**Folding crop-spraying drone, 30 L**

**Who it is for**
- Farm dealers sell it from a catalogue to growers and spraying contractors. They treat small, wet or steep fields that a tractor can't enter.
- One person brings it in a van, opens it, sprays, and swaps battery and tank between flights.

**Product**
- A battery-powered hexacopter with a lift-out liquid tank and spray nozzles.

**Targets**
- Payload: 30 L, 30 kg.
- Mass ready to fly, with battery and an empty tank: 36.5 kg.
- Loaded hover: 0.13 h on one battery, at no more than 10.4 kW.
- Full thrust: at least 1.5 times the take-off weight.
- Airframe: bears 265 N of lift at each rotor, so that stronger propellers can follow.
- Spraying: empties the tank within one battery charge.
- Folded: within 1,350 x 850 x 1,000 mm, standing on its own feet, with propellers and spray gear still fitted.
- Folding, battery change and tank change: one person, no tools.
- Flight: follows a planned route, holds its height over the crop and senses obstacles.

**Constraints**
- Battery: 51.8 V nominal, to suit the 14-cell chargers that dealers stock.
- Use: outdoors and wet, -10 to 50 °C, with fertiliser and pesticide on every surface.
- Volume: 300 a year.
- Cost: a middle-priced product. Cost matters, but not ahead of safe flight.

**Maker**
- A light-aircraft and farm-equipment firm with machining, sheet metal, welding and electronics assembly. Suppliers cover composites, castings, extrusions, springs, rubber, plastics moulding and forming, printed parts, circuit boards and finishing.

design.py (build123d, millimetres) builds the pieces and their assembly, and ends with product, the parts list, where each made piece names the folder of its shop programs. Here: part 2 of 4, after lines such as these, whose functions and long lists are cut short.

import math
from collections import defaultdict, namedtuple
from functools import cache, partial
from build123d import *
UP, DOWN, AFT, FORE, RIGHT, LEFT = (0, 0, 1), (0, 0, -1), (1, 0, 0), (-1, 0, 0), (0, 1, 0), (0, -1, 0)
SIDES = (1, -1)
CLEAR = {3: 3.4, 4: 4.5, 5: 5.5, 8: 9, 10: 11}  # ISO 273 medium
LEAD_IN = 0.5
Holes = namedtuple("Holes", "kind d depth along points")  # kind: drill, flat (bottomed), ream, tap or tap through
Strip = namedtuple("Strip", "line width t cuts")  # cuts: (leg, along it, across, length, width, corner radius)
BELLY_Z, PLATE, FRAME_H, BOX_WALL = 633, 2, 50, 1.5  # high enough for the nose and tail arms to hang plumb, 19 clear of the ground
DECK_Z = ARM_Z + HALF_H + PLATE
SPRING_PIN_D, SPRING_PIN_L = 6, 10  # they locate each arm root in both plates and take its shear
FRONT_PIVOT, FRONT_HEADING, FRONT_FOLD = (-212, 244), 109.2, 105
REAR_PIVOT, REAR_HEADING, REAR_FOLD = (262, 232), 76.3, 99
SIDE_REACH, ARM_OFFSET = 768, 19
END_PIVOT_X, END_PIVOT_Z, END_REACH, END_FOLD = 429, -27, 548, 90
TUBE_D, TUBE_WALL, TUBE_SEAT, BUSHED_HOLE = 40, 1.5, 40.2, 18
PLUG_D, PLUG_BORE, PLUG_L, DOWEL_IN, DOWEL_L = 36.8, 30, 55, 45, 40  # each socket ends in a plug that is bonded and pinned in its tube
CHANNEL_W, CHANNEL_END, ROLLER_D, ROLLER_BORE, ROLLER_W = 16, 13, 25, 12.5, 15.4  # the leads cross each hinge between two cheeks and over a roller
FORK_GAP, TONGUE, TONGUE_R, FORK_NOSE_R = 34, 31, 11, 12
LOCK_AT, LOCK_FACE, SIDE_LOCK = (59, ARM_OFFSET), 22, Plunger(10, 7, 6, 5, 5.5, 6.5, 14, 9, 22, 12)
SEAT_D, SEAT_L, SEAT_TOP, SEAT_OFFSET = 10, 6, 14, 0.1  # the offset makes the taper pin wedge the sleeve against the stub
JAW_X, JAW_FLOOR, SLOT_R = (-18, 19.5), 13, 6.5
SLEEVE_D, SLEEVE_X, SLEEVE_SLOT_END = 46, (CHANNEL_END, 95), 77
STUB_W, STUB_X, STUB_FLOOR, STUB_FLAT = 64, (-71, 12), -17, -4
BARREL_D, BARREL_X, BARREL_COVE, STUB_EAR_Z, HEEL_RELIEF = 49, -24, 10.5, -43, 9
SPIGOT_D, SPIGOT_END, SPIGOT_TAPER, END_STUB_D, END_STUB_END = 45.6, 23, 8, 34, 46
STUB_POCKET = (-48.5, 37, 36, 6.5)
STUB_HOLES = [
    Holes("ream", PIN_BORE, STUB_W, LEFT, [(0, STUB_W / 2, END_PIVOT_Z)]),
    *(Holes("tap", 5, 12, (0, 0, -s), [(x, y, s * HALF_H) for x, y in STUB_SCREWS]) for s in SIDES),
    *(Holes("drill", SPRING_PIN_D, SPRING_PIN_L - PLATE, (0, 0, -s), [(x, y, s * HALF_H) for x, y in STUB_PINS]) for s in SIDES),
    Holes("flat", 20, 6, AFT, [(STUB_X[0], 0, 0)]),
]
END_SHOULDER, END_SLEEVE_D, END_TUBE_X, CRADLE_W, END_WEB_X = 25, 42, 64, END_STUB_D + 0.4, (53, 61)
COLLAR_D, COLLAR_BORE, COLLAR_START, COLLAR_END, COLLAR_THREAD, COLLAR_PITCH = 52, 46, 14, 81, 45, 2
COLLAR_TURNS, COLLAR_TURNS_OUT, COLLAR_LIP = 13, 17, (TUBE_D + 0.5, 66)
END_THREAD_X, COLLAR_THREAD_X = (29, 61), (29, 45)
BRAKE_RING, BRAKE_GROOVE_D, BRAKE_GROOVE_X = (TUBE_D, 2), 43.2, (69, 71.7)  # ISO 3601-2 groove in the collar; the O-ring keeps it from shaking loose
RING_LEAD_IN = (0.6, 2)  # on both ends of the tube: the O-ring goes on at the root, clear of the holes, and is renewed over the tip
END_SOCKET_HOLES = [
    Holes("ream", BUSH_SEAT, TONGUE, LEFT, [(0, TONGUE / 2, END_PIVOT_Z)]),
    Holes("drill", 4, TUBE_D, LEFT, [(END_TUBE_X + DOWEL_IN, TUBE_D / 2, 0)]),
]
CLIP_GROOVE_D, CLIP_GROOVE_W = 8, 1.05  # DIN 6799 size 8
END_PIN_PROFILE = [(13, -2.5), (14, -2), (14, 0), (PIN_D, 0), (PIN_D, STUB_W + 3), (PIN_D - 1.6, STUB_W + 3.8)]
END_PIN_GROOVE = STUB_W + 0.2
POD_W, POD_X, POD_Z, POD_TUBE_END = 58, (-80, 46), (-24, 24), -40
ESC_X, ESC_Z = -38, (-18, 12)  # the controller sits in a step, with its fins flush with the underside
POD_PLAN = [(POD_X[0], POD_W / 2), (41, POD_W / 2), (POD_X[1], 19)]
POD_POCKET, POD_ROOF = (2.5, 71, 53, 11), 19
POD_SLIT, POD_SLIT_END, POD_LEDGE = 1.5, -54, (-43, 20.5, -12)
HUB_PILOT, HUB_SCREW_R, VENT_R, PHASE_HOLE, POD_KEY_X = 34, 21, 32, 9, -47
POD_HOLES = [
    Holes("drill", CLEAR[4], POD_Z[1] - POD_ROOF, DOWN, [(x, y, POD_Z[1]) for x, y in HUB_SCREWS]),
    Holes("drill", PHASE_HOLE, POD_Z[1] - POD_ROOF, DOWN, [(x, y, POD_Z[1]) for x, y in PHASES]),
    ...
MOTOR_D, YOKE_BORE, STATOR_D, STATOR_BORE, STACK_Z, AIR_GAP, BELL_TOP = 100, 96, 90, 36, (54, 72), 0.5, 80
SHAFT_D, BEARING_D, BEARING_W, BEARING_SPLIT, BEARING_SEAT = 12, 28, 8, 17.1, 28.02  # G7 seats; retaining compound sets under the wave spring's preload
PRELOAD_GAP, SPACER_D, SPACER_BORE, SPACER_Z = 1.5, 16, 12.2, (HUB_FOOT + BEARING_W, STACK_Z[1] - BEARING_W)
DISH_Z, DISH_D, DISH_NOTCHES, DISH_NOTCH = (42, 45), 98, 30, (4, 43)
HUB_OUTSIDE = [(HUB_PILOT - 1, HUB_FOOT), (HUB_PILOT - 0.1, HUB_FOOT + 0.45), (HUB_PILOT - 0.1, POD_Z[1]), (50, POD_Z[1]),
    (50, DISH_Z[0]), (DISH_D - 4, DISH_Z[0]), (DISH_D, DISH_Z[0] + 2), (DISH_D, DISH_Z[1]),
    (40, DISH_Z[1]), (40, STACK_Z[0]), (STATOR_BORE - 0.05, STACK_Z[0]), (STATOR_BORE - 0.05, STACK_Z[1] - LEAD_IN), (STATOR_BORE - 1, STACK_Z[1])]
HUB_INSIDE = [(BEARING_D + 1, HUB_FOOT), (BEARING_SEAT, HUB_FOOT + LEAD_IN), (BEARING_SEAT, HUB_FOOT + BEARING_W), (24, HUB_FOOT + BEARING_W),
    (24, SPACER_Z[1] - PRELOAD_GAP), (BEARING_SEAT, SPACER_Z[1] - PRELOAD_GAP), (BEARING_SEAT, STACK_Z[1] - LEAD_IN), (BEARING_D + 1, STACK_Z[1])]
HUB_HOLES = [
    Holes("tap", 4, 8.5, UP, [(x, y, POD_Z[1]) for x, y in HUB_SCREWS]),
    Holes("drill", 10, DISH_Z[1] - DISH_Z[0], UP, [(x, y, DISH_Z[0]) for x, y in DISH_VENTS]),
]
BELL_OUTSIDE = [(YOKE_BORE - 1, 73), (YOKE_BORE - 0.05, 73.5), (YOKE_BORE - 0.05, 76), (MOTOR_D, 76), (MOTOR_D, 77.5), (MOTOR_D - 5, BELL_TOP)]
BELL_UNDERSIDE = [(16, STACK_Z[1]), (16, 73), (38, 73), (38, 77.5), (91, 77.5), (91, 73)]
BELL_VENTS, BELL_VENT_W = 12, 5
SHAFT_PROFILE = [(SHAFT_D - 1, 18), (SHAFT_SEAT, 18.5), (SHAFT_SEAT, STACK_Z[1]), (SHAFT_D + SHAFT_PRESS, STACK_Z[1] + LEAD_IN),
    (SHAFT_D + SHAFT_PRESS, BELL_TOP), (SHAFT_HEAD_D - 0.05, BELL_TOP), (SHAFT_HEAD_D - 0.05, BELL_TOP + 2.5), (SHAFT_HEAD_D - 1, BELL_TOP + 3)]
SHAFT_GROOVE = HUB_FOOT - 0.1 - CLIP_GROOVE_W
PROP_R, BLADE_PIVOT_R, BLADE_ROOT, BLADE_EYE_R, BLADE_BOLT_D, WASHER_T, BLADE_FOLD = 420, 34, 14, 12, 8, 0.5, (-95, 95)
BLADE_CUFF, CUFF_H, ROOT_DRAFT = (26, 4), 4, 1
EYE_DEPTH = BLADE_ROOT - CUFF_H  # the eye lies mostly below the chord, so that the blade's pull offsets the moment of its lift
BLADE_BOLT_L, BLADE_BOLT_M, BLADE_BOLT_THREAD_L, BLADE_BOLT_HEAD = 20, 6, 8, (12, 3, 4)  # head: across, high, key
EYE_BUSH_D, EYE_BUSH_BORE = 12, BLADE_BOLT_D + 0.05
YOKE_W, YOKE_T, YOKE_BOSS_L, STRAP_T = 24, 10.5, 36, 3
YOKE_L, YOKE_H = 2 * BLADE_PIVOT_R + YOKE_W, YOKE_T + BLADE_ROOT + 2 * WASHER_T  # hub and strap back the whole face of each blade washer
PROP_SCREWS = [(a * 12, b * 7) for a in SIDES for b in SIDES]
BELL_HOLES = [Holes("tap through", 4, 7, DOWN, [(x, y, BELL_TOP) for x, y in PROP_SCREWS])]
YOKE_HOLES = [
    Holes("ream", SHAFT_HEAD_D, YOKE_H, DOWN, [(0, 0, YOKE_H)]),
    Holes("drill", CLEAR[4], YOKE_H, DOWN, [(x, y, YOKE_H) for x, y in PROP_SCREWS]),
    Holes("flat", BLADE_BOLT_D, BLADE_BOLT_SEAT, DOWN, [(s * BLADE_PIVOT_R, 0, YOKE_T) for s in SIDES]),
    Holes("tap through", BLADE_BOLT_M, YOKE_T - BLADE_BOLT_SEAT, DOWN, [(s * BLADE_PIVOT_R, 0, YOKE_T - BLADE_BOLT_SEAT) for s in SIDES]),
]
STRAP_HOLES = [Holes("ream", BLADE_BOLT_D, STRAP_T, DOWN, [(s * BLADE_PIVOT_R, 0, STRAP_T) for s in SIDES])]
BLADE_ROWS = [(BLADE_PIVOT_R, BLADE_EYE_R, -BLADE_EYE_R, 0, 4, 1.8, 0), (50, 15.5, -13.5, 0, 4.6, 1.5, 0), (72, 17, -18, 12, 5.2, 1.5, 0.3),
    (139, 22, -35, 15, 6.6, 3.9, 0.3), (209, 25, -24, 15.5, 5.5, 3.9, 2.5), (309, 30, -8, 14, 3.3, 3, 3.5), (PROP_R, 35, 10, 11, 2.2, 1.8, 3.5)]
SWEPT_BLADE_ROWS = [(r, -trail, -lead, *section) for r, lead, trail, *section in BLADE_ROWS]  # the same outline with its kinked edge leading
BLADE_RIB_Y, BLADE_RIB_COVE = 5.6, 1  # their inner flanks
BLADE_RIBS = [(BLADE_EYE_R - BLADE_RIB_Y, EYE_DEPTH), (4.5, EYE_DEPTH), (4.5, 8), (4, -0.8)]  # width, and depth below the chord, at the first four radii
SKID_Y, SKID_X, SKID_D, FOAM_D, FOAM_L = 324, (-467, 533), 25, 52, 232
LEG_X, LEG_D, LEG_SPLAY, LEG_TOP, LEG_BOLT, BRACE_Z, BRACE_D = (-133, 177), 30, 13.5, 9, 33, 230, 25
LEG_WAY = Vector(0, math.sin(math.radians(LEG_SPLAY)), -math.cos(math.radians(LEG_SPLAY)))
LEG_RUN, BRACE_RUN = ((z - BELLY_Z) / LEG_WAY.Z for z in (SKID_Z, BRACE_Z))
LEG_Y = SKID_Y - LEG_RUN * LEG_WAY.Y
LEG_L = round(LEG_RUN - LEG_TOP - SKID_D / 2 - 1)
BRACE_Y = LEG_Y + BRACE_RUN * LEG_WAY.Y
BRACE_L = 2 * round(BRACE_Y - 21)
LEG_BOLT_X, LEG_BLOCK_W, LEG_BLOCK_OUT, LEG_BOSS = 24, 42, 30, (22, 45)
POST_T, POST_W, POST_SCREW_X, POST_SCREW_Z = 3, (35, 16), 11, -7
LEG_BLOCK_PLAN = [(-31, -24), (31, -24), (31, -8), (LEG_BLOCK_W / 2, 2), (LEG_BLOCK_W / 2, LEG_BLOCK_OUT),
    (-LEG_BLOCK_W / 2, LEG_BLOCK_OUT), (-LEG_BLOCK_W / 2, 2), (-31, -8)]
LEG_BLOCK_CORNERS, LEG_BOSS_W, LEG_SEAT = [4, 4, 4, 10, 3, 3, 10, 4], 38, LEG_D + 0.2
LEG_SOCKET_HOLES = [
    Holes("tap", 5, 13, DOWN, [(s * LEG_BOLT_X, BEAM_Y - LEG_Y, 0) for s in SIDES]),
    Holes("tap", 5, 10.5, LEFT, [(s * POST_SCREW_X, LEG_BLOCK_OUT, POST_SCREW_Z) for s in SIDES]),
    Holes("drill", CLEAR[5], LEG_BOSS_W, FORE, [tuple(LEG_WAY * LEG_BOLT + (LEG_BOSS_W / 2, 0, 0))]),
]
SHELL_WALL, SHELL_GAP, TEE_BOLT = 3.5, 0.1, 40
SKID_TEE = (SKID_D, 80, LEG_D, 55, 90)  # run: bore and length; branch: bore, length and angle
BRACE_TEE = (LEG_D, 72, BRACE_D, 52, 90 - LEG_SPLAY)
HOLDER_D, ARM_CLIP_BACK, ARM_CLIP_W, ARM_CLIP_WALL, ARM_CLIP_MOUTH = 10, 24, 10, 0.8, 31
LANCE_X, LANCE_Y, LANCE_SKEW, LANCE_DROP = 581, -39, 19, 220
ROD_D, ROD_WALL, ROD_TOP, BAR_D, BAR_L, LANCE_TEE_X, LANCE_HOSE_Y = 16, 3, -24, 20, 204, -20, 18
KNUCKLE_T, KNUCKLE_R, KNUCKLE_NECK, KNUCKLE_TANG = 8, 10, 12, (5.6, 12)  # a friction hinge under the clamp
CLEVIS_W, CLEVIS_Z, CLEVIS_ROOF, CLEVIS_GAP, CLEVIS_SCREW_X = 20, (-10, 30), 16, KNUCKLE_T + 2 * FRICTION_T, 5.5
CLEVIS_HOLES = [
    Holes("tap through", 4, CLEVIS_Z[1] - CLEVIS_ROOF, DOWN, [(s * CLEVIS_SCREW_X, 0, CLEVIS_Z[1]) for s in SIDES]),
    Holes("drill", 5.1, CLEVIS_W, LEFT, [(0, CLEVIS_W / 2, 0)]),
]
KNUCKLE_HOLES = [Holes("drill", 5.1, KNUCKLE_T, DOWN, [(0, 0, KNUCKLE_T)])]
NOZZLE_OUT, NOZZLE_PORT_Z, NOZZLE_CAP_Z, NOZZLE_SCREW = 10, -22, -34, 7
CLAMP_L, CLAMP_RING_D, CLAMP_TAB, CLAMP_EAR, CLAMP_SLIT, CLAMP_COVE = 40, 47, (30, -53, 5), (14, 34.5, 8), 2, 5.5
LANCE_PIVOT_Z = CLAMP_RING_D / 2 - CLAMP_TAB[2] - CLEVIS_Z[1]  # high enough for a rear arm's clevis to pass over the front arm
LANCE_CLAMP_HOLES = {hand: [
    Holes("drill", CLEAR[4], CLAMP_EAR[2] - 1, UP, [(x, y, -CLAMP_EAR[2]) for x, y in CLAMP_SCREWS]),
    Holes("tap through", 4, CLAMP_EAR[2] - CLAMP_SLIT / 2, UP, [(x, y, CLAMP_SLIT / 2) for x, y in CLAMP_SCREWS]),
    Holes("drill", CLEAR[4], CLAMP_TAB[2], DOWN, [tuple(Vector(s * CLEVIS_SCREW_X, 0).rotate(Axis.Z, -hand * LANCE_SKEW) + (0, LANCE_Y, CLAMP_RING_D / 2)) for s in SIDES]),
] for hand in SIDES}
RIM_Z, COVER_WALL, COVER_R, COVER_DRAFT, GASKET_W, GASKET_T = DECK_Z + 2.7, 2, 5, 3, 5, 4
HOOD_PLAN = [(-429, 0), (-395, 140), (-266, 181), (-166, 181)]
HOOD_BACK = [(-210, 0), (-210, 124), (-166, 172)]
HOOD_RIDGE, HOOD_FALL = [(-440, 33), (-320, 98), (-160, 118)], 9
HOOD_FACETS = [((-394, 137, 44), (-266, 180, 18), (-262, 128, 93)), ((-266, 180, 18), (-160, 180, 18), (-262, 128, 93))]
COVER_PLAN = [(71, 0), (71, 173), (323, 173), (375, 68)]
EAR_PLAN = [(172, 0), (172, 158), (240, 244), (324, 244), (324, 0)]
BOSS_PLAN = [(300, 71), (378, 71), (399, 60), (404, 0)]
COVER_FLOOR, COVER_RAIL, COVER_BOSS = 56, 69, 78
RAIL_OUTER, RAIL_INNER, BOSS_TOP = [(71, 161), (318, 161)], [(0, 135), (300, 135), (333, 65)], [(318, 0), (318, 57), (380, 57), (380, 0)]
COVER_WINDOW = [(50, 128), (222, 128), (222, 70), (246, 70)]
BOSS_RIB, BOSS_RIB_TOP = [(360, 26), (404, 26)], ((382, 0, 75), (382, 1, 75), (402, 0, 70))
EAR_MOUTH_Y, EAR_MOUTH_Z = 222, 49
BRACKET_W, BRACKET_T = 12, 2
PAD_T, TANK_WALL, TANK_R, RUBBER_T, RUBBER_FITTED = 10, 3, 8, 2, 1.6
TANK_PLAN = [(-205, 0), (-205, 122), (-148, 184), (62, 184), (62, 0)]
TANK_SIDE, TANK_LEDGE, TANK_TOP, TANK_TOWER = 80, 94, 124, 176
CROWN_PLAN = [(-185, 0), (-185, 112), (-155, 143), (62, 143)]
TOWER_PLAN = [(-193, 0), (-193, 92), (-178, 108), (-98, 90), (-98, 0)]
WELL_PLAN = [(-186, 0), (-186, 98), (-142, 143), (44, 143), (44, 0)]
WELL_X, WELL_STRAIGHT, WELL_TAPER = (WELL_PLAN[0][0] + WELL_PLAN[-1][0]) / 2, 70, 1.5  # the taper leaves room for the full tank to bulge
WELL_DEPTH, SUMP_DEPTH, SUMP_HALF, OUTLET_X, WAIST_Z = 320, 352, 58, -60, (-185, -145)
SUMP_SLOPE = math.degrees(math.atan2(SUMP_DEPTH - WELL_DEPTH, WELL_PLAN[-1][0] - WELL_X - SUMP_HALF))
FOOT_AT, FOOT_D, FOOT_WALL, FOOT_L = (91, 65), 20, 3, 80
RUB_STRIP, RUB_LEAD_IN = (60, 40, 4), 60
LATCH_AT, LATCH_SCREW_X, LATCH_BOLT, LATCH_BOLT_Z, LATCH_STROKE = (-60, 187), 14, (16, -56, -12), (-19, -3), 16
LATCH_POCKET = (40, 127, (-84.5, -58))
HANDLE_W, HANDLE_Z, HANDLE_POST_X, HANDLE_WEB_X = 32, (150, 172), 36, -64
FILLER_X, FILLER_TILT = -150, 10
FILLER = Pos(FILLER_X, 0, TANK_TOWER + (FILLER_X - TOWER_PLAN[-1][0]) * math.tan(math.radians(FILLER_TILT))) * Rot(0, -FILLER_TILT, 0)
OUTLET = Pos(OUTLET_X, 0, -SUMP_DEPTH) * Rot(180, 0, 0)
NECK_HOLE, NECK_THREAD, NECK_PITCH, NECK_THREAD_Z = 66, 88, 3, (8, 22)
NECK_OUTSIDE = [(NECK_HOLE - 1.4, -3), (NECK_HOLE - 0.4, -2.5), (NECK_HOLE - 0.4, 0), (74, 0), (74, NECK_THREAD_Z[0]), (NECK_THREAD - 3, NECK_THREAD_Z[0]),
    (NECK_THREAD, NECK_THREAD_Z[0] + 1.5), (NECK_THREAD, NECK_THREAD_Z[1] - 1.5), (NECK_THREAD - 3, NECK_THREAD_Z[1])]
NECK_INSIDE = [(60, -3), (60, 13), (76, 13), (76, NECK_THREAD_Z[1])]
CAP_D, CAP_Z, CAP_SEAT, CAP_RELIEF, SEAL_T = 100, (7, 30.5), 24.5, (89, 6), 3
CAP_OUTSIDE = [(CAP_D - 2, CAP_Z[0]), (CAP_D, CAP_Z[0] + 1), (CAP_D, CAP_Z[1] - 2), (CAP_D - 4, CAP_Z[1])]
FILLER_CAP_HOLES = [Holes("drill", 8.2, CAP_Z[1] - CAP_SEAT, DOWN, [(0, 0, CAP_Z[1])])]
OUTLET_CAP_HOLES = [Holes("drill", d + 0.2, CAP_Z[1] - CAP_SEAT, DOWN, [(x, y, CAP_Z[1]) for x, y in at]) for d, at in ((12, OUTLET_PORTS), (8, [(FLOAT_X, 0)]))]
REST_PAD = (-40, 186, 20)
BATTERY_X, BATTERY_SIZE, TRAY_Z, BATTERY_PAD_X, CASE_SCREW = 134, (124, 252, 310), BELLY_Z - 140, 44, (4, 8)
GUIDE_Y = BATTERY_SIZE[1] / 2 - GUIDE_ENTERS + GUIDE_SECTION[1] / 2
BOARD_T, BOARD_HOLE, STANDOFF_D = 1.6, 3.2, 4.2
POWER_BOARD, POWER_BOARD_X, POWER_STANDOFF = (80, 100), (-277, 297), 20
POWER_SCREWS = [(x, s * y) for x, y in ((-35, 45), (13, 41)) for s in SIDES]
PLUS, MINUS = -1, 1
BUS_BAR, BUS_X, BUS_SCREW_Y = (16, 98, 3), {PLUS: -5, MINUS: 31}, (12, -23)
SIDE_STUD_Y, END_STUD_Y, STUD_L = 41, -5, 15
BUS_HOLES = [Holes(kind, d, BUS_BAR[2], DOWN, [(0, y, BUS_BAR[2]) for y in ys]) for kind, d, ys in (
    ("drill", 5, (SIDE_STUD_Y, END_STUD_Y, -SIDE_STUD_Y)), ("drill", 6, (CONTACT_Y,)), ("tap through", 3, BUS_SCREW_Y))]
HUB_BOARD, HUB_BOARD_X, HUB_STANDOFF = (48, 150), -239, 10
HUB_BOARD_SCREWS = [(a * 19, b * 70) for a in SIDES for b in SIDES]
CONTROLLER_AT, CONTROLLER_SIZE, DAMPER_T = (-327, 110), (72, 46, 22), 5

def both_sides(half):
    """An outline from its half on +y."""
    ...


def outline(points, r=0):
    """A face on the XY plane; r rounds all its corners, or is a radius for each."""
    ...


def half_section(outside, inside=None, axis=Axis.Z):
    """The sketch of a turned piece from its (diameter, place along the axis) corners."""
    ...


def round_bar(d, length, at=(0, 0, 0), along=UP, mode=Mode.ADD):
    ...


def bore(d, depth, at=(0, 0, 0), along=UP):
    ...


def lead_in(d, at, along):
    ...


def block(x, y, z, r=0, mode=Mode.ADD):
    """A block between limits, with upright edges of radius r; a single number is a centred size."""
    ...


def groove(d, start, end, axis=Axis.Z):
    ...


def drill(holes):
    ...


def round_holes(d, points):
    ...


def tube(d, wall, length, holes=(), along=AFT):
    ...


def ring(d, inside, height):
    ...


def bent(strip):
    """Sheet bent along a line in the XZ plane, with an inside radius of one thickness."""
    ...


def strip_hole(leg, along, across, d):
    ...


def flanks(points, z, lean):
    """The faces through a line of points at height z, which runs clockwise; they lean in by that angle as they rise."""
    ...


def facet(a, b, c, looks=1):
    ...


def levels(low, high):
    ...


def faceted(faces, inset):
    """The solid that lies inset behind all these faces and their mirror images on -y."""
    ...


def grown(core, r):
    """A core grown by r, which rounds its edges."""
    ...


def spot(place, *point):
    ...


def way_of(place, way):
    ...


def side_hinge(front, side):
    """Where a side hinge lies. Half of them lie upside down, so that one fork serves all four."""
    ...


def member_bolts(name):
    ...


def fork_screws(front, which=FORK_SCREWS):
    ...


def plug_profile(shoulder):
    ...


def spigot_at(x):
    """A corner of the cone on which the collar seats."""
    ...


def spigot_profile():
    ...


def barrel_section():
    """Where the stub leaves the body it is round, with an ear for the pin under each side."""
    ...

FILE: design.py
def cheek_pocket():
    """The room for the socket's cheeks, with its corners relieved for their heels."""
    with BuildSketch() as pocket:
        add(outline(both_sides([(STUB_FLOOR, FORK_GAP / 2), (SPIGOT_END, FORK_GAP / 2)])))
        with Locations((STUB_FLOOR + HEEL_RELIEF / 2, 0)):
            SlotCenterToCenter(FORK_GAP, HEEL_RELIEF, rotation=90)
    return Pos(0, 0, STUB_FLAT) * pocket.face()


def make_end_stub():
    (x, length, width, r), (back, front) = STUB_POCKET, STUB_X
    with BuildPart() as part:
        block((back, BARREL_X), STUB_W, FRAME_H)
        extrude(barrel_section(), front - BARREL_X, AFT)
        revolve(half_section(spigot_profile(), axis=Axis.X), Axis.X)
        block((front, END_STUB_END), STUB_W, (STUB_EAR_Z, STUB_FLAT), mode=Mode.SUBTRACT)
        extrude(cheek_pocket(), FRAME_H, DOWN, mode=Mode.SUBTRACT)
        block((x - length / 2, x + length / 2), width, FRAME_H, r, Mode.SUBTRACT)
        bore(CHANNEL_W, END_STUB_END - x, (x, 0, 0), AFT)
        drill(STUB_HOLES)
    return part.part


def end_sleeve_profile():
    start, end = END_THREAD_X
    return [(END_SLEEVE_D, CHANNEL_END), (END_SLEEVE_D, start), (COLLAR_THREAD, start), (COLLAR_THREAD, end - 1.5),
        (END_SLEEVE_D, end), (END_SLEEVE_D, END_TUBE_X), *plug_profile(END_TUBE_X)]


def end_head_outline():
    heel = END_PIVOT_Z + STUB_FLOOR
    corners = [(CHANNEL_END, STUB_FLAT), (0, STUB_FLAT), (-TONGUE_R, END_PIVOT_Z + 6), (-TONGUE_R, heel), (CHANNEL_END, heel)]
    return Plane.XZ * outline(corners, [0, 2, TONGUE_R, TONGUE_R + 1, 0])


def cradle_outline():
    return Pos(0, 0, STUB_FLAT) * outline(both_sides([(0, CRADLE_W / 2), (END_WEB_X[0], CRADLE_W / 2)]), SLOT_R)


def make_end_socket():
    """Lift presses the floor of its cradle on the flat under the stub. When the arm hangs, its weight keeps the heels on the back of the stub's pocket."""
    mouth = (END_TUBE_X + PLUG_L, 0, 0)
    with BuildPart() as part:
        extrude(end_head_outline(), TONGUE / 2, both=True)
        block((STUB_FLOOR, CHANNEL_END), CHANNEL_W, 2 * FRAME_H, mode=Mode.SUBTRACT)
        revolve(half_section(end_sleeve_profile(), axis=Axis.X), Axis.X)
        block((0, END_SHOULDER), COLLAR_D, (STUB_FLAT, COLLAR_D), mode=Mode.SUBTRACT)
        extrude(cradle_outline(), COLLAR_D, UP, mode=Mode.SUBTRACT)
        for d, floor in zip((BUSHED_HOLE, PLUG_BORE), END_WEB_X):
            bore(d, mouth[0] - floor, mouth, FORE)
        lead_in(PLUG_BORE, mouth, FORE)
        drill(END_SOCKET_HOLES)
    return part.part


def collar_profiles():
    start, (a, b), (lip, lip_x), (c, d) = COLLAR_START, COLLAR_THREAD_X, COLLAR_LIP, BRAKE_GROOVE_X
    outside = [(COLLAR_D - 0.6, start), (COLLAR_D, start + 0.3), (COLLAR_D, COLLAR_END - 1), (COLLAR_D - 2, COLLAR_END)]
    return outside, [spigot_at(start), spigot_at(SPIGOT_END), (SPIGOT_D, a), (COLLAR_THREAD, a), (COLLAR_THREAD, b), (COLLAR_BORE, b), (COLLAR_BORE, lip_x),
        (lip, lip_x), (lip, c), (BRAKE_GROOVE_D, c), (BRAKE_GROOVE_D, d), (lip, d), (lip, COLLAR_END)]


def make_lock_collar():
    """Runs on the socket's thread. It tightens on the stub's cone when the arm is level and under the stub's ears when it hangs, so it locks both."""
    with BuildPart() as part:
        revolve(half_section(*collar_profiles(), axis=Axis.X), Axis.X)
    return part.part


def make_end_pin():
    with BuildPart() as part:
        revolve(half_section(END_PIN_PROFILE), Axis.Z)
        groove(CLIP_GROOVE_D, END_PIN_GROOVE, END_PIN_GROOVE + CLIP_GROOVE_W)
    return part.part


def arm_tube(start, reach):
    holes = [Holes("drill", 4.2, TUBE_D, LEFT, [(DOWEL_IN, TUBE_D / 2, 0)]), Holes("drill", CLEAR[4], 3, UP, [(reach + POD_KEY_X - start, 0, -TUBE_D / 2)])]
    return TUBE_D, TUBE_WALL, reach + POD_TUBE_END - start, holes


# diameter, wall, length and holes
SIDE_TUBE = arm_tube(SLEEVE_X[1], SIDE_REACH)
END_TUBE = arm_tube(END_TUBE_X, END_REACH)
LEG_TUBE = (LEG_D, TUBE_WALL, LEG_L, [Holes("drill", CLEAR[5], LEG_D, DOWN, [(along - LEG_TOP, 0, LEG_D / 2) for along in (LEG_BOLT, BRACE_RUN)]),
    Holes("drill", CLEAR[5], LEG_D, LEFT, [(LEG_RUN - TEE_BOLT - LEG_TOP, LEG_D / 2, 0)])])
BRACE_TUBE = (BRACE_D, TUBE_WALL, BRACE_L, [Holes("drill", CLEAR[5], BRACE_D, LEFT, [(BRACE_L / 2 + s * (BRACE_Y - TEE_BOLT), BRACE_D / 2, 0) for s in SIDES])])
SKID_TUBE = (SKID_D, TUBE_WALL, SKID_X[1] - SKID_X[0] - 4, [Holes("drill", CLEAR[5], SKID_D, LEFT, [(x - SKID_X[0] - 2, SKID_D / 2, 0) for x in LEG_X])])
FOAM_TUBE = (FOAM_D, 14, FOAM_L, [])
ROD_TUBE = (ROD_D, ROD_WALL, LANCE_DROP + LANCE_PIVOT_Z + ROD_TOP - 2, [])
BAR_TUBE = (BAR_D, TUBE_WALL, BAR_L, [Holes("drill", ROD_D + 0.2, BAR_D / 2 - 2, DOWN, [(BAR_L / 2, 0, BAR_D / 2)]),
    Holes("drill", CLEAR[3], 2, DOWN, [(x, 0, BAR_D / 2) for x in (NOZZLE_SCREW, BAR_L - NOZZLE_SCREW)])])


def make_side_tube():
    return tube(*SIDE_TUBE)


def end_tube_cones():
    (d, _, length, _), (deep, long) = END_TUBE, RING_LEAD_IN
    return {out: [(d - 2 * deep, x), (d, x - out * long)] for out, x in zip(SIDES, (length, 0))}


def make_end_tube():
    with BuildPart() as part:
        add(tube(*END_TUBE))
        for cone in end_tube_cones().values():
            revolve(half_section([(TUBE_D + 2, x) for _, x in cone], cone, Axis.X), Axis.X, mode=Mode.SUBTRACT)
    return part.part


# ---- Rotor units


def make_motor_pod():
    (x, length, width, r), (low, high) = POD_POCKET, POD_Z
    with BuildPart() as part:
        extrude(Pos(0, 0, low) * outline(both_sides(POD_PLAN), 2), high - low)
        block((x - length / 2, x + length / 2), width, (low, POD_ROOF), r, Mode.SUBTRACT)
        block((ESC_X, POD_X[1]), POD_W, (low, ESC_Z[0]), mode=Mode.SUBTRACT)
        for s in SIDES:
            block((POD_X[0] - 10, POD_LEDGE[0]), (s * POD_LEDGE[1], s * POD_W), (low, POD_LEDGE[2]), 6.5, Mode.SUBTRACT)
        bore(TUBE_SEAT, POD_TUBE_END - POD_X[0], (POD_X[0], 0, 0), AFT)
        lead_in(TUBE_SEAT, (POD_X[0], 0, 0), AFT)
        block((POD_X[0], POD_SLIT_END), (0, POD_W), POD_SLIT, mode=Mode.SUBTRACT)  # two slits free a strap under the tube
        block((POD_SLIT_END - POD_SLIT, POD_SLIT_END), POD_W, (low, POD_SLIT / 2), mode=Mode.SUBTRACT)
        bore(HUB_PILOT, high - POD_ROOF, (0, 0, high), DOWN)
        drill(POD_HOLES)
    return part.part


def make_stator_hub():
    width, root = DISH_NOTCH
    with BuildPart() as part:
        revolve(half_section(HUB_OUTSIDE, HUB_INSIDE), Axis.Z)
        with BuildSketch(Plane.XY.offset(DISH_Z[0])), PolarLocations(root + 5, DISH_NOTCHES):
            SlotCenterToCenter(10, width)
        extrude(amount=DISH_Z[1] - DISH_Z[0], mode=Mode.SUBTRACT)
        drill(HUB_HOLES)
    return part.part


def make_rotor_bell():
    with BuildPart() as part:
        revolve(half_section(BELL_UNDERSIDE + BELL_OUTSIDE, [(SHAFT_D, STACK_Z[1]), (SHAFT_D, BELL_TOP)]), Axis.Z)
        lead_in(SHAFT_D, (0, 0, BELL_TOP), DOWN)
        with BuildSketch(Plane.XY.offset(BELL_OUTSIDE[2][1])), PolarLocations(YOKE_BORE / 2, BELL_VENTS):  # cooling air leaves here
            Rectangle(8, BELL_VENT_W)
        extrude(amount=STACK_Z[1] - BELL_OUTSIDE[2][1], mode=Mode.SUBTRACT)
        drill(BELL_HOLES)
    return part.part


def make_motor_shaft():
    with BuildPart() as part:
        revolve(half_section(SHAFT_PROFILE), Axis.Z)
        groove(CLIP_GROOVE_D, SHAFT_GROOVE, SHAFT_GROOVE + CLIP_GROOVE_W)
    return part.part


def make_bearing_spacer():
    return ring(SPACER_D, SPACER_BORE, SPACER_Z[1] - SPACER_Z[0])


def make_propeller_hub():
    with BuildPart() as part:
        with BuildSketch():
            SlotOverall(YOKE_L, YOKE_W)
        extrude(amount=YOKE_T)
        block(YOKE_BOSS_L, YOKE_W, (YOKE_T, YOKE_H))
        drill(YOKE_HOLES)
    return part.part


def make_hub_strap():
    with BuildPart() as part:
        with BuildSketch():
            SlotOverall(YOKE_L, YOKE_W)
            round_holes(CLEAR[4], PROP_SCREWS)
        extrude(amount=STRAP_T)
        drill(STRAP_HOLES)
    return part.part


def on_chord(row, hand, back, up):
    """A point of a blade's section: back along the chord, as a part of it, and up from there."""
    r, lead, trail, pitch, *_, high = row
    return Vector(r - BLADE_PIVOT_R, hand * (lead + back * (trail - lead)), (0.35 - back) * (lead - trail) * math.tan(math.radians(pitch)) + high + up)


def aerofoil(row, hand):
    """The edges over and under one section of a blade, each from the leading edge to the trailing edge."""
    point, (thick, camber) = partial(on_chord, row, hand), row[4:6]
    over, under = camber + thick / 2, camber - thick / 2
    top = Edge.make_bezier(point(0, 0), point(0.02, 1.3 * over), point(0.5, 1.2 * over), point(0.995, 0.8))
    bottom = Edge.make_bezier(point(0, 0), point(0.02, 1.4 * under), point(0.5, 1.2 * under), point(1, 0))
    return [top, Edge.make_line(top @ 1, bottom @ 1)], [bottom]


def cuff_outline(z):
    """The eye and the cuff that tapers from it onto the blade; it leans in from the parting."""
    (length, tip), draft = BLADE_CUFF, 0.06 * abs(z)
    lean = math.acos((BLADE_EYE_R - tip) / length)
    arcs = [Edge.make_three_point_arc(*((x + (r - draft) * math.cos(a), (r - draft) * math.sin(a), z) for a in angles))
            for x, r, angles in ((0, BLADE_EYE_R, (lean, math.pi, -lean)), (length, tip, (-lean, 0, lean)))]
    return Wire([arcs[0], Edge.make_line(arcs[0] @ 1, arcs[1] @ 0), arcs[1], Edge.make_line(arcs[1] @ 1, arcs[0] @ 0)])


def rib_outline(row, hand, side, width, depth):
    """A section of the rib on one side, from inside the blade down to its depth, with a cove toward the other rib."""
    (lead, trail), r = row[1:3], BLADE_RIB_COVE
    top, bulge = max(r + 0.1 - depth, 0), r * (1 - math.sqrt(0.5))
    draft = (top + depth) * math.tan(math.radians(ROOT_DRAFT))
    corners = [(0, top - r), (draft, -depth), (width - draft, -depth), (width, top), (-r, top), (-bulge, top - bulge)]
    *flanks, cove = (on_chord(row, hand, (lead - side * (BLADE_RIB_Y + y)) / (lead - trail), up) for y, up in corners)
    return Wire([*Wire.make_polygon(flanks, close=False).edges(), Edge.make_three_point_arc(flanks[-1], cove, flanks[0])])


def blade_root(hand, rows):
    """The cuff on top; below it the eye, whose two sides run on as ribs."""
    cuff = Solid.make_loft([cuff_outline(z) for z in (0, CUFF_H)], ruled=True)
    foot = BLADE_EYE_R - EYE_DEPTH * math.tan(math.radians(ROOT_DRAFT))
    eye = Solid.make_cone(BLADE_EYE_R, foot, EYE_DEPTH, Plane((0, 0, 0), x_dir=LEFT, z_dir=DOWN), 180)
    ribs = [Solid.make_loft([rib_outline(row, hand, side, *size) for row, size in zip(rows, BLADE_RIBS)], ruled=True) for side in SIDES]
    return cuff.fuse(eye, *ribs).split(Plane.YZ.offset(0.6 - BLADE_EYE_R))  # a flat for the gate


def blade(hand, rows):
    with BuildPart() as part:
        loft([Face(Wire(sum(aerofoil(row, hand), []))) for row in rows], ruled=True)
        add(blade_root(hand, rows))
        bore(EYE_BUSH_D, BLADE_ROOT, (0, 0, -EYE_DEPTH))
    return part.part


def make_blade_bush():
    with BuildPart() as part:
        round_bar(EYE_BUSH_D, BLADE_ROOT, (0, 0, -EYE_DEPTH))
        drill([Holes("ream", EYE_BUSH_BORE, BLADE_ROOT, DOWN, [(0, 0, CUFF_H)])])
    return part.part


def make_blade_ccw():
    return blade(1, BLADE_ROWS)


def make_blade_cw():
    return blade(-1, BLADE_ROWS)


def make_swept_blade_ccw():
    return blade(1, SWEPT_BLADE_ROWS)


def make_swept_blade_cw():
    return blade(-1, SWEPT_BLADE_ROWS)

# ---- Landing gear


def make_leg_socket():
    shoulder, mouth = (Plane(LEG_WAY * along, x_dir=AFT, z_dir=LEG_WAY) for along in LEG_BOSS)
    with BuildPart() as part:
        extrude(outline(LEG_BLOCK_PLAN, LEG_BLOCK_CORNERS), LEG_BOSS[1], DOWN)
        split(bisect_by=shoulder, keep=Keep.BOTTOM)
        with BuildSketch(shoulder):
            RectangleRounded(LEG_BOSS_W, LEG_BOSS_W - 2, 13)
        extrude(amount=LEG_BOSS[1] - LEG_BOSS[0])
        bore(LEG_SEAT, LEG_BOSS[1] - LEG_TOP, mouth.origin, -LEG_WAY)
        lead_in(LEG_SEAT, mouth.origin, -LEG_WAY)
        drill(LEG_SOCKET_HOLES)
    return part.part


def make_leg():
    return tube(*LEG_TUBE)


def make_leg_brace():
    return tube(*BRACE_TUBE)


def make_skid():
    return tube(*SKID_TUBE)


def make_skid_sleeve():
    return tube(*FOAM_TUBE)


def tee_bolts(run_d, run_l, branch_d, branch_l, angle):
    """One bolt through each tube of a clamp."""
    return [(along * math.cos(math.radians(angle)), along * math.sin(math.radians(angle))) for along in (0, TEE_BOLT)]


def tee_body(run_d, run_l, branch_d, branch_l, angle):
    """Half a tube clamp before it is hollowed. The run lies along x."""
    run, branch, turn = run_d + 2 * SHELL_WALL, branch_d + 2 * SHELL_WALL, Rot(0, 0, angle)
    with BuildPart() as part:
        revolve(half_section([(run_d - 2, -run_l / 2), (run, 1 - run_l / 2), (run, run_l / 2 - 1), (run_d - 2, run_l / 2)], axis=Axis.X), Axis.X, 180)
        section = half_section([(run_d, 0), (branch, 8), (branch, branch_l - 1), (branch_d - 2, branch_l)], axis=Axis.X)
        revolve(turn * section, Axis((0, 0, 0), way_of(turn, AFT)), 180)
        with BuildSketch(), Locations(*tee_bolts(run_d, run_l, branch_d, branch_l, angle)):
            Circle(7)
        extrude(amount=LEG_BOSS_W / 2, taper=3)
        block(8, (0, -run / 2 - 0.4), (0, SHELL_GAP + 2.5))  # pad for the gate
        split(bisect_by=Plane.XY.offset(SHELL_GAP))
    return part.part


def tee_hollows(run_d, run_l, branch_d, branch_l, angle):
    turn = Rot(0, 0, angle)
    branch = Solid.revolve(turn * half_section([(run_d - 6, 3), (branch_d, 10), (branch_d, 2 * branch_l)], axis=Axis.X), 360, Axis((0, 0, 0), way_of(turn, AFT)))
    run = Solid.revolve(half_section([(run_d, -run_l), (run_d, run_l)], axis=Axis.X), 360, Axis.X)
    return [run, branch, *(Solid.make_cylinder(CLEAR[5] / 2, LEG_BOSS_W / 2, Plane((x, y, 0))) for x, y in tee_bolts(run_d, run_l, branch_d, branch_l, angle))]


def tee_half(sizes):
    body = tee_body(*sizes)
    with BuildPart() as part:
        add(body)
        for hollow in tee_hollows(*sizes):
            add(hollow, mode=Mode.SUBTRACT)
    return part.part


def other_hand(sizes):
    return (*sizes[:4], 180 - sizes[4])


def make_skid_clamp():
    return tee_half(SKID_TEE)


def make_brace_clamp_a():
    return tee_half(BRACE_TEE)


def make_brace_clamp_b():
    return tee_half(other_hand(BRACE_TEE))


def folded_tube(x):
    """Where the folded arm that is clipped over the leg at x crosses it: y and z."""
    front = x > 0
    arm = side_hinge(front, 1) * Rot(0, 0, -(FRONT_FOLD if front else REAR_FOLD)) * Pos(0, ARM_OFFSET)
    way = way_of(arm, AFT)
    return round(arm.position.Y + (x - arm.position.X) * way.Y / way.X, 1), arm.position.Z


def holder_post(x):
    """Screwed to a leg socket, it carries a holder at the height of its arm."""
    (foot, top), high = POST_W, folded_tube(x)[1] - BELLY_Z - POST_SCREW_Z
    with BuildPart() as part:
        with BuildSketch():
            add(outline(both_sides([(-8, foot / 2), (8, foot / 2), (high + 8, top / 2)]), 3))
            round_holes(CLEAR[5], [(high, 0), *((0, s * POST_SCREW_X) for s in SIDES)])
        extrude(amount=POST_T)
    return part.part


def make_front_holder_post():
    return holder_post(LEG_X[0])


def make_rear_holder_post():
    return holder_post(LEG_X[1])


def holder_length(x):
    return round(folded_tube(x)[0] - ARM_CLIP_BACK - LEG_Y - LEG_BLOCK_OUT - POST_T, 1)


def holder_holes(x):
    return [Holes("tap", 5, 11, AFT, [(0, 0, 0)]), Holes("tap", 4, 9, FORE, [(holder_length(x), 0, 0)])]


def arm_holder(x):
    """A straight stalk; the folded arm snaps into the jaw on its end, which is no wider than the stalk."""
    with BuildPart() as part:
        round_bar(HOLDER_D, holder_length(x), along=AFT)
        drill(holder_holes(x))
    return part.part


def make_front_arm_holder():
    return arm_holder(LEG_X[0])


def make_rear_arm_holder():
    return arm_holder(LEG_X[1])


# ---- Spray lances


def clamp_section():
    (_, end, tab), (_, reach, thick), r = CLAMP_TAB, CLAMP_EAR, CLAMP_RING_D / 2
    with BuildSketch() as section:
        Circle(r)
        add(outline([(end, r - tab), (0, r - tab), (0, r), (end, r)]))
        add(outline([(0, -thick), (reach, -thick), (reach, thick), (0, thick)]))
        fillet([v for v in section.vertices() if 1 < abs(v.X) < r], CLAMP_COVE)
    return Plane.YZ * section.face()


def clamp_notches():
    """The gap between the two ears, and one on each side of the tab."""
    (width, end, _), (gap, reach, _), r = CLAMP_TAB, CLAMP_EAR, CLAMP_RING_D / 2 + 0.5
    limits = [(-gap / 2, gap / 2, r, reach + 10), *((s * width / 2, s * CLAMP_L, -r, end - 10) for s in SIDES)]
    return [outline([(x0, y0), (x1, y0), (x1, y1), (x0, y1)], 4.5) for x0, x1, y0, y1 in limits]


def lance_clamp(hand):
    """The holes in its tab stand askew like the cross bar."""
    with BuildPart() as part:
        extrude(clamp_section(), CLAMP_L / 2, both=True)
        bore(TUBE_SEAT, CLAMP_L, (-CLAMP_L / 2, 0, 0), AFT)
        for notch in clamp_notches():
            extrude(notch, CLAMP_RING_D, both=True, mode=Mode.SUBTRACT)
        block(CLAMP_L, (0, CLAMP_EAR[1]), CLAMP_SLIT, mode=Mode.SUBTRACT)
        drill(LANCE_CLAMP_HOLES[hand])
    return part.part


def make_lance_clamp_a():
    return lance_clamp(1)


def make_lance_clamp_b():
    return lance_clamp(-1)


def make_lance_clevis():
    """The pivot bolt draws its ears onto a nylon washer on each side of the knuckle: the lance stays as set, and gives way if it is struck."""
    with BuildPart() as part:
        block(CLEVIS_W, CLEVIS_W, CLEVIS_Z)
        block(CLEVIS_W, CLEVIS_GAP, (CLEVIS_Z[0], CLEVIS_ROOF), mode=Mode.SUBTRACT)
        drill(CLEVIS_HOLES)
    return part.part


def make_lance_knuckle():
    """Its heel meets the roof of the clevis when the lance hangs plumb. The tang goes into the rod."""
    (width, length), r, neck = KNUCKLE_TANG, KNUCKLE_R, KNUCKLE_NECK / 2
    head = [(-r, -r / 2), (-r, CLEVIS_ROOF), (-r / 2, CLEVIS_ROOF), (r, r / 2), (r, -r / 2)]
    shank = [(neck, -1.4 * r), (neck, ROD_TOP), (width / 2, ROD_TOP), (width / 2, ROD_TOP - length)]
    with BuildPart() as part:
        with BuildSketch():
            add(outline(head + shank + [(-x, y) for x, y in shank[::-1]], [r, 1, 1, r, r]))
        extrude(amount=KNUCKLE_T)
        drill(KNUCKLE_HOLES)
    return part.part


def make_lance_rod():
    return tube(*ROD_TUBE)


def make_lance_bar():
    return tube(*BAR_TUBE)


# ---- Covers


@cache
def hood_form(inset):
    """The hood as a solid, inset from its outside; it runs on below the rim."""
    with BuildPart() as core:
        with BuildSketch(Plane.XZ):
            with BuildLine():
                ThreePointArc(*HOOD_RIDGE)
                Polyline(HOOD_RIDGE[2], (HOOD_RIDGE[2][0], -90), (HOOD_RIDGE[0][0], -90), HOOD_RIDGE[0])
            make_face()
            offset(amount=-COVER_R, kind=Kind.INTERSECTION)
        extrude(amount=200, dir=(0, 1, -math.tan(math.radians(HOOD_FALL))))
        mirror(about=Plane.XZ)
        skirt = flanks(HOOD_PLAN + [(HOOD_PLAN[-1][0], 0)], 0, COVER_DRAFT)
        add(faceted(skirt + [facet(*f) for f in HOOD_FACETS] + levels(-30, 200), COVER_R), mode=Mode.INTERSECT)
        add(faceted(flanks(HOOD_BACK, 0, -COVER_DRAFT), -COVER_R), mode=Mode.SUBTRACT)
    return grown(core.part, COVER_R - inset)


@cache
def rear_cover_form(inset):
    """The rear cover as a solid: a raised rail round a sunk floor, a boss over the tail and an ear over each fork."""
    with BuildPart() as core:
        add(faceted(flanks(COVER_PLAN + [(COVER_PLAN[-1][0], 0)], 0, COVER_DRAFT) + flanks(RAIL_OUTER, COVER_RAIL, 45) + levels(-30, COVER_RAIL), COVER_R))
        add(faceted(flanks(RAIL_INNER + [(RAIL_INNER[-1][0], 0)], COVER_RAIL, -45) + levels(COVER_FLOOR, 200), -COVER_R), mode=Mode.SUBTRACT)
        add(faceted(flanks(BOSS_PLAN, 0, COVER_DRAFT) + flanks(BOSS_TOP, COVER_BOSS, 45) + levels(-30, COVER_BOSS), COVER_R))
        add(faceted(flanks(BOSS_PLAN[2:], 0, COVER_DRAFT) + flanks([(BOSS_RIB[0][0], 0), *BOSS_RIB], COVER_BOSS, 15)
                    + [facet(*BOSS_RIB_TOP)] + levels(-30, COVER_BOSS), COVER_R))
        add(faceted(flanks(EAR_PLAN, 0, COVER_DRAFT) + levels(-30, COVER_FLOOR), COVER_R))
    return grown(core.part, COVER_R - inset)


@cache
def cover_fixing(which):
    """A bracket on the right side: its strip, the bolt that holds its foot, its heading, and the plane of its screw inside the cover."""
    form, bolt, heading, reach = {
        "nose": (hood_form, member_bolts("Nose wall")[1], 166, 35),
        "cheek": (hood_form, fork_screws(True)[1], -90, 16),
        "tail": (rear_cover_form, member_bolts("Tail wall")[1], 0, 21),
        "rail": (rear_cover_form, (BATTERY_X, GUIDE_Y), 90, 0),
    }[which]
    for _ in range(3):
        foot = Plane(Pos(*bolt, DECK_Z - RIM_Z + BRACKET_T / 2) * Rot(0, 0, heading))
        ray = Axis(foot.from_local_coords((reach, 0, 0)), UP) if reach else Axis(foot.from_local_coords((0, 0, 22)), foot.x_dir)
        at, out = max(((p, f.normal_at(p)) for f in form(COVER_WALL).faces() for p, _ in f.find_intersection_points(ray)), key=lambda hit: hit[0].dot(ray.direction))
        if which == "nose":
            heading = math.degrees(math.atan2(out.Y, out.X))
    seat = foot.to_local_coords(at - out * (BRACKET_T / 2 + 0.05))
    slope = Vector(-out.Z, 0, out.dot(foot.x_dir)) * math.copysign(1, out.dot(foot.x_dir))
    lead = 10 if reach else seat.Z / slope.Z
    knee, tip = seat - slope * lead, seat + slope * 5
    line = [(-5.5, 0), (knee.X, 0), *([(knee.X, knee.Z)] if reach else []), (tip.X, tip.Z)]
    return Strip(line, BRACKET_W, BRACKET_T, [strip_hole(0, 5.5, 0, CLEAR[5]), strip_hole(len(line) - 2, lead, 0, STANDOFF_D)]), bolt, heading, Plane(at, z_dir=out)


def cover_holes(*fixings):
    seats = [cover_fixing(which)[3].offset(COVER_WALL + 0.5) for which in fixings]
    return [Holes("drill", 4, COVER_WALL + 1, (-p.z_dir.X, -s * p.z_dir.Y, -p.z_dir.Z), [(p.origin.X, s * p.origin.Y, p.origin.Z)]) for p in seats for s in SIDES]


def make_hood():
    outside, inside, holes = hood_form(0), hood_form(COVER_WALL), cover_holes("nose", "cheek")
    with BuildPart() as part:
        add(outside)
        add(inside, mode=Mode.SUBTRACT)
        split(bisect_by=Plane.XY)
        drill(holes)
    return part.part


def make_rear_cover():
    outside, inside, holes = rear_cover_form(0), rear_cover_form(COVER_WALL), cover_holes("tail", "rail")
    with BuildPart() as part:
        add(outside)
        add(inside, mode=Mode.SUBTRACT)
        split(bisect_by=Plane.XY)
        extrude(outline(both_sides(COVER_WINDOW), 6.5), COVER_BOSS, mode=Mode.SUBTRACT)
        for s in SIDES:
            block((EAR_PLAN[0][0], BOSS_PLAN[-1][0]), (s * EAR_MOUTH_Y, s * 2 * EAR_MOUTH_Y), (0, EAR_MOUTH_Z), mode=Mode.SUBTRACT)
        drill(holes)
    return part.part


def make_nose_bracket():
    return bent(cover_fixing("nose")[0])


def make_cheek_bracket():
    return bent(cover_fixing("cheek")[0])


def make_tail_bracket():
    return bent(cover_fixing("tail")[0])


def make_rail_bracket():
    return bent(cover_fixing("rail")[0])


def gasket(form, within=None):
    """A foam band under a cover's rim."""
    rim = form(COVER_WALL / 4).split(Plane.XY).faces().sort_by(Axis.Z)[0].outer_wire()
    with BuildPart() as part:
        extrude(Face(rim.offset_2d(GASKET_W / 2), [rim.offset_2d(-GASKET_W / 2)]), GASKET_T, UP)
        if within:
            block(*within, (0, GASKET_T), mode=Mode.INTERSECT)
    return part.part


def make_hood_gasket():
    return gasket(hood_form)


def make_tail_gasket():
    return gasket(rear_cover_form, ((REAR_PIVOT[0], END_PIVOT_X), 2 * EAR_MOUTH_Y))


def make_rail_gasket():
    return gasket(rear_cover_form, ((0, REAR_PIVOT[0]), (COVER_WINDOW[0][1], EAR_MOUTH_Y)))


# ---- Tank


@cache
def tank_form():
    """The outside of the tank, as a solid."""
    walls, back, (front, side, rear) = flanks(TANK_PLAN, 0, 0), flanks(TANK_PLAN[3:], 0, 0), (WELL_PLAN[0][0], WELL_PLAN[2][1], WELL_PLAN[-1][0])
    sump = [facet((x, 0, -WELL_DEPTH), (x, 1, -WELL_DEPTH), (WELL_X + s * SUMP_HALF, 0, -SUMP_DEPTH), -1) for x, s in ((front, -1), (rear, 1))]
    sump.append(facet((0, side, -WELL_DEPTH), (1, side, -WELL_DEPTH), (0, SUMP_HALF, -SUMP_DEPTH), -1))
    tower = flanks(TOWER_PLAN[:3], TANK_TOWER, 5) + flanks(TOWER_PLAN[2:4], TANK_TOWER, 15) + flanks(TOWER_PLAN[3:], TANK_TOWER, 36)
    grip = flanks([(FILLER_X, HANDLE_W / 2), (0, HANDLE_W / 2)], 0, 0) + back
    root = flanks([(TOWER_PLAN[-1][0] - 20, 0), (TOWER_PLAN[-1][0] - 20, 1)], 0, 0)
    well = flanks(WELL_PLAN, 0, 0) + flanks(WELL_PLAN, -WELL_STRAIGHT, -WELL_TAPER)
    width, floor, (low, high) = LATCH_POCKET
    with BuildPart() as core:
        add(faceted(walls + flanks(TANK_PLAN[1:4], TANK_SIDE, 48) + levels(0, TANK_LEDGE), TANK_R))
        add(faceted(flanks(CROWN_PLAN[:3], TANK_LEDGE, 15) + flanks(CROWN_PLAN[2:], TANK_LEDGE, 52) + back + levels(TANK_LEDGE - 2.5 * TANK_R, TANK_TOP), TANK_R))
        add(faceted(tower + [Plane(FILLER)] + levels(TANK_LEDGE - 2.5 * TANK_R, 2 * TANK_TOWER), TANK_R))
        add(faceted(grip + root + levels(*HANDLE_Z), TANK_R))
        add(faceted(grip + flanks([(HANDLE_POST_X, 0), (HANDLE_POST_X, 1)], 0, 0) + levels(TANK_LEDGE, HANDLE_Z[1]), TANK_R))
        add(faceted(grip + flanks([(HANDLE_WEB_X, 1), (HANDLE_WEB_X, 0)], HANDLE_Z[0], -25) + root + levels(TANK_LEDGE, HANDLE_Z[1]), TANK_R))
        add(faceted(well + flanks(WELL_PLAN, WAIST_Z[1], -25) + levels(WAIST_Z[0] - TANK_R, TANK_SIDE), TANK_R))
        add(faceted(well + flanks(WELL_PLAN, WAIST_Z[0], 25) + sump + levels(-SUMP_DEPTH, WAIST_Z[1] + TANK_R), TANK_R))
        add(faceted(flanks(WELL_PLAN, -4, -45) + levels(-3 * TANK_R, 2.2 * TANK_R), TANK_R))
        for s in SIDES:
            with BuildSketch(Plane((LATCH_AT[0], s * (floor - TANK_R), (low + high) / 2), x_dir=AFT, z_dir=(0, s, 0))):
                RectangleRounded(width + 2 * TANK_R, high - low + 2 * TANK_R, 2 * TANK_R + 2)
            extrude(amount=side - floor + TANK_R, mode=Mode.SUBTRACT)
    return grown(core.part, TANK_R)


def make_tank():
    outside, inside = tank_form(), grown(tank_form(), -TANK_WALL)
    with BuildPart() as part:
        add(outside)
        add(inside, mode=Mode.SUBTRACT)
        for neck in (FILLER, OUTLET):
            bore(NECK_HOLE, TANK_WALL + 2, spot(neck, 0, 0, 1), way_of(neck, DOWN))
    return part.part


def make_tank_foot():
    """Welded under the sump, it keeps the outlet's fittings off the ground when the tank is set down."""
    with BuildPart() as part:
        round_bar(FOOT_D, FOOT_L + FOOT_D)
        bore(FOOT_D - 2 * FOOT_WALL, FOOT_L + FOOT_D)
        split(bisect_by=Plane(Pos(0, 0, FOOT_L) * Rot(0, -SUMP_SLOPE, 0)), keep=Keep.BOTTOM)
    return part.part


def make_rub_strip():
    """On a beam of the bay, it guides the tank and keeps it off the edges of the decks."""
    width, high, t = RUB_STRIP
    with BuildPart() as part:
        block(width, (-high / 2, high), (0, t))
        split(bisect_by=Plane(Pos(0, high / 2, t / 2) * Rot(RUB_LEAD_IN - 90, 0, 0)), keep=Keep.BOTTOM)
    return part.part


def make_tank_neck():
    with BuildPart() as part:
        revolve(half_section(NECK_OUTSIDE, NECK_INSIDE), Axis.Z)
    return part.part


def tank_cap(holes):
    d, width = CAP_RELIEF
    with BuildPart() as part:
        inside = [(NECK_THREAD, CAP_Z[0]), (NECK_THREAD, CAP_SEAT - width), (d, CAP_SEAT - width), (d, CAP_SEAT), (0, CAP_SEAT), (0, CAP_Z[1])]
        revolve(half_section(CAP_OUTSIDE, inside), Axis.Z)
        drill(holes)
    return part.part


def make_filler_cap():
    return tank_cap(FILLER_CAP_HOLES)


def make_outlet_cap():
    return tank_cap(OUTLET_CAP_HOLES)


def make_cap_seal():
    return ring(CAP_RELIEF[0] - 0.4, 71, SEAL_T)


def make_rest_pad():
    x, length, width = REST_PAD
    with BuildPart() as part:
        with BuildSketch():
            RectangleRounded(length, width + 4, 3)
            round_holes(11, [(LEG_X[0] + LEG_BOLT_X - x, 0)])
        extrude(amount=PAD_T)
    return part.part


# ---- Boards


def bus_place(pole):
    """Where a bus bar lies on its board."""
    return Pos(BUS_X[pole], 0, BOARD_T) * Rot(0, 0, 180 * (pole == MINUS))


def power_board_holes():
    return POWER_SCREWS + [tuple(spot(bus_place(pole), 0, y))[:2] for pole in BUS_X for y in BUS_SCREW_Y]


def make_bus_bar():
    with BuildPart() as part:
        block(*BUS_BAR[:2], (0, BUS_BAR[2]))
        drill(BUS_HOLES)
    return part.part


def make_power_board():
    with BuildPart() as part:
        with BuildSketch():
            Rectangle(*POWER_BOARD)
            round_holes(BOARD_HOLE, power_board_holes())
        extrude(amount=BOARD_T)
    return part.part


def make_hub_board():
    with BuildPart() as part:
        with BuildSketch():
            Rectangle(*HUB_BOARD)
            round_holes(BOARD_HOLE, HUB_BOARD_SCREWS)
        extrude(amount=BOARD_T)
    return part.part


def make_damping_pad():
    with BuildPart() as part:
        block(*CONTROLLER_SIZE[:2], (0, DAMPER_T), 4)
    return part.part


# ---- Bought parts

CAP_HEADS = {3: (5.5, 3, 2.5), 4: (7, 4, 3), 5: (8.5, 5, 4)}  # ISO 4762: across, high, key
BUTTON_HEADS = {3: (5.7, 1.65, 2), 4: (7.6, 2.2, 2.5), 5: (9.5, 2.75, 3)}  # ISO 7380
LOCK_NUTS = {5: (8, 4.7, 6.2), 6: (10, 5.2, 7)}  # ISO 7040: flats, metal, high


def hexagon(flats, z0, z1, mode=Mode.ADD):
    r = flats / math.sqrt(3)
    extrude(Pos(0, 0, z0) * outline([(r * math.cos(k * math.pi / 3), r * math.sin(k * math.pi / 3)) for k in range(6)]), z1 - z0, UP, mode=mode)


def make_screw(heads, d, length):
    across, high, key = heads[d]
    head = [(across, high)] if heads is CAP_HEADS else [(across, 0.15 * high), (0.9 * across, 0.4 * high), (0.45 * across, high)]
    with BuildPart() as part:
        revolve(half_section([(0.8 * d, -length), (d, 0.12 * d - length), (d, 0), (across, 0), *head]), Axis.Z)
        hexagon(key, 0.4 * high, high, Mode.SUBTRACT)
    return part.part


def lock_nut(d):
    flats, metal, high = LOCK_NUTS[d]
    with BuildPart() as part:
        hexagon(flats, 0, metal)
        round_bar(flats - 0.5, high)
        bore(d, high)
    return part.part


def turned(profile, inside=None):
    with BuildPart() as part:
        revolve(half_section(profile, inside), Axis.Z)
    return part.part


def make_dowel():
    return turned([(3.2, 0), (4, 0.4), (4, DOWEL_L - 0.4), (3.2, DOWEL_L)])


def o_ring(inside, cord):
    with BuildPart() as part:
        Torus((inside + cord) / 2, cord / 2)
    return part.part


def make_clinch_nut():
    return turned([(STANDOFF_D, -0.9), (STANDOFF_D, 0), (6.3, 0), (6.3, 1.5)], [(3, -0.9), (3, 1.5)])


def thin_nut(d, flats, high):
    with BuildPart() as part:
        hexagon(flats, 0, high)
        bore(d, high)
    return part.part


def make_e_clip():
    with BuildPart() as part:
        with BuildSketch():
            Circle(8)
            Circle(CLIP_GROOVE_D / 2, mode=Mode.SUBTRACT)
            add(outline([(0, -3.3), (2.5, -3.3), (9, -5), (9, 5), (2.5, 3.3), (0, 3.3)]), mode=Mode.SUBTRACT)
        extrude(amount=1)
    return part.part


def shoulder_screw(length):
    d, m, tip, (across, high, key) = BLADE_BOLT_D - 0.02, BLADE_BOLT_M, -length - BLADE_BOLT_THREAD_L, BLADE_BOLT_HEAD
    with BuildPart() as part:
        revolve(half_section([(m - 1, tip), (m, tip + 0.5), (m, -length), (d, -length), (d, 0), (across, 0), (across, high)]), Axis.Z)
        hexagon(key, 1, high, Mode.SUBTRACT)
    return part.part


def plunger_body(p):
    with BuildPart() as part:
        hexagon(p.flats, 0, p.collar)
        round_bar(p.thread, p.length, along=DOWN)
        bore(p.pin + 0.04, p.length + p.collar - 1, (0, 0, -p.length))
        bore(p.pin - 1.3, p.collar)
    return part.part


def plunger_pin(p):
    """Pin and knob. The spring round the stem, which holds the pin out, isn't drawn."""
    tip, shoulder, stem, top = -p.length - p.stroke, p.collar - 1 - p.stroke, p.pin - 1.5, p.collar + p.grip
    return turned([(p.tip, tip), (p.pin, tip + p.cone), (p.pin, shoulder), (stem, shoulder), (stem, p.collar), (0.6 * p.knob, p.collar),
        (0.6 * p.knob, top - 6), (p.knob, top - 4), (p.knob, top - 1), (p.knob - 3, top)])


def make_lock_seat():
    p, wider = SIDE_LOCK, 2 * SEAT_OFFSET
    return turned([(SEAT_D - 0.6, -SEAT_L), (SEAT_D + 0.03, LEAD_IN - SEAT_L), (SEAT_D + 0.03, 0)], [(p.tip + wider, -SEAT_L), (p.tip + wider, -p.cone), (p.pin + wider, 0)])


def make_spring_pin():
    d, length = SPRING_PIN_D, SPRING_PIN_L
    with BuildPart() as part:
        revolve(half_section([(d - 0.6, 0), (d, 0.6), (d, length - 0.6), (d - 0.6, length)], [(d - 2.4, 0), (d - 2.4, length)]), Axis.Z)
        block((0, d), 0.6, (0, length), mode=Mode.SUBTRACT)
    return part.part


def make_wave_spring():
    t, rise = 0.3, PRELOAD_GAP + 0.2 - 0.3
    with BuildPart() as part:
        loft([Rot(0, 0, a) * Pos(0, 0, rise * math.sin(math.radians(1.5 * a + 45)) ** 2) * (Plane.XZ * outline([(11, 0), (13.7, 0), (13.7, t), (11, t)]))
              for a in (3, *range(15, 360, 15), 357)], ruled=True)
    return part.part


def stud(d):
    return turned([(d, 0), (d, STUD_L - 0.6), (d - 1.2, STUD_L)])


def make_stator():
    low, high = STACK_Z
    with BuildPart() as part:
        revolve(half_section([(84, low - 3.5), (87, low), (STATOR_D, low), (STATOR_D, high), (87, high), (84, high + 3.5)],
                             [(62, low - 3.5), (58, low), (STATOR_BORE, low), (STATOR_BORE, high), (58, high), (62, high + 3.5)]), Axis.Z)
        with BuildSketch(Plane.XY.offset(low - 4)), PolarLocations(STATOR_D / 2 - 4, 36, 5):
            Rectangle(12, 1.2)
        extrude(amount=high - low + 8, mode=Mode.SUBTRACT)
    return part.part


def make_magnet_ring():
    (low, high), top, magnets = STACK_Z, BELL_OUTSIDE[3][1], STATOR_D + 2 * AIR_GAP
    with BuildPart() as part:
        revolve(half_section([(MOTOR_D, DISH_Z[1] + 1), (MOTOR_D, top)],
            [(YOKE_BORE + 2, DISH_Z[1] + 1), (YOKE_BORE, low), (magnets, low), (magnets, high), (YOKE_BORE, high), (YOKE_BORE, top)]), Axis.Z)
        with BuildSketch(Plane.XY.offset(top)), PolarLocations(MOTOR_D / 2, BELL_VENTS):
            Rectangle(6, BELL_VENT_W)
        extrude(amount=-3.5, mode=Mode.SUBTRACT)
    return part.part
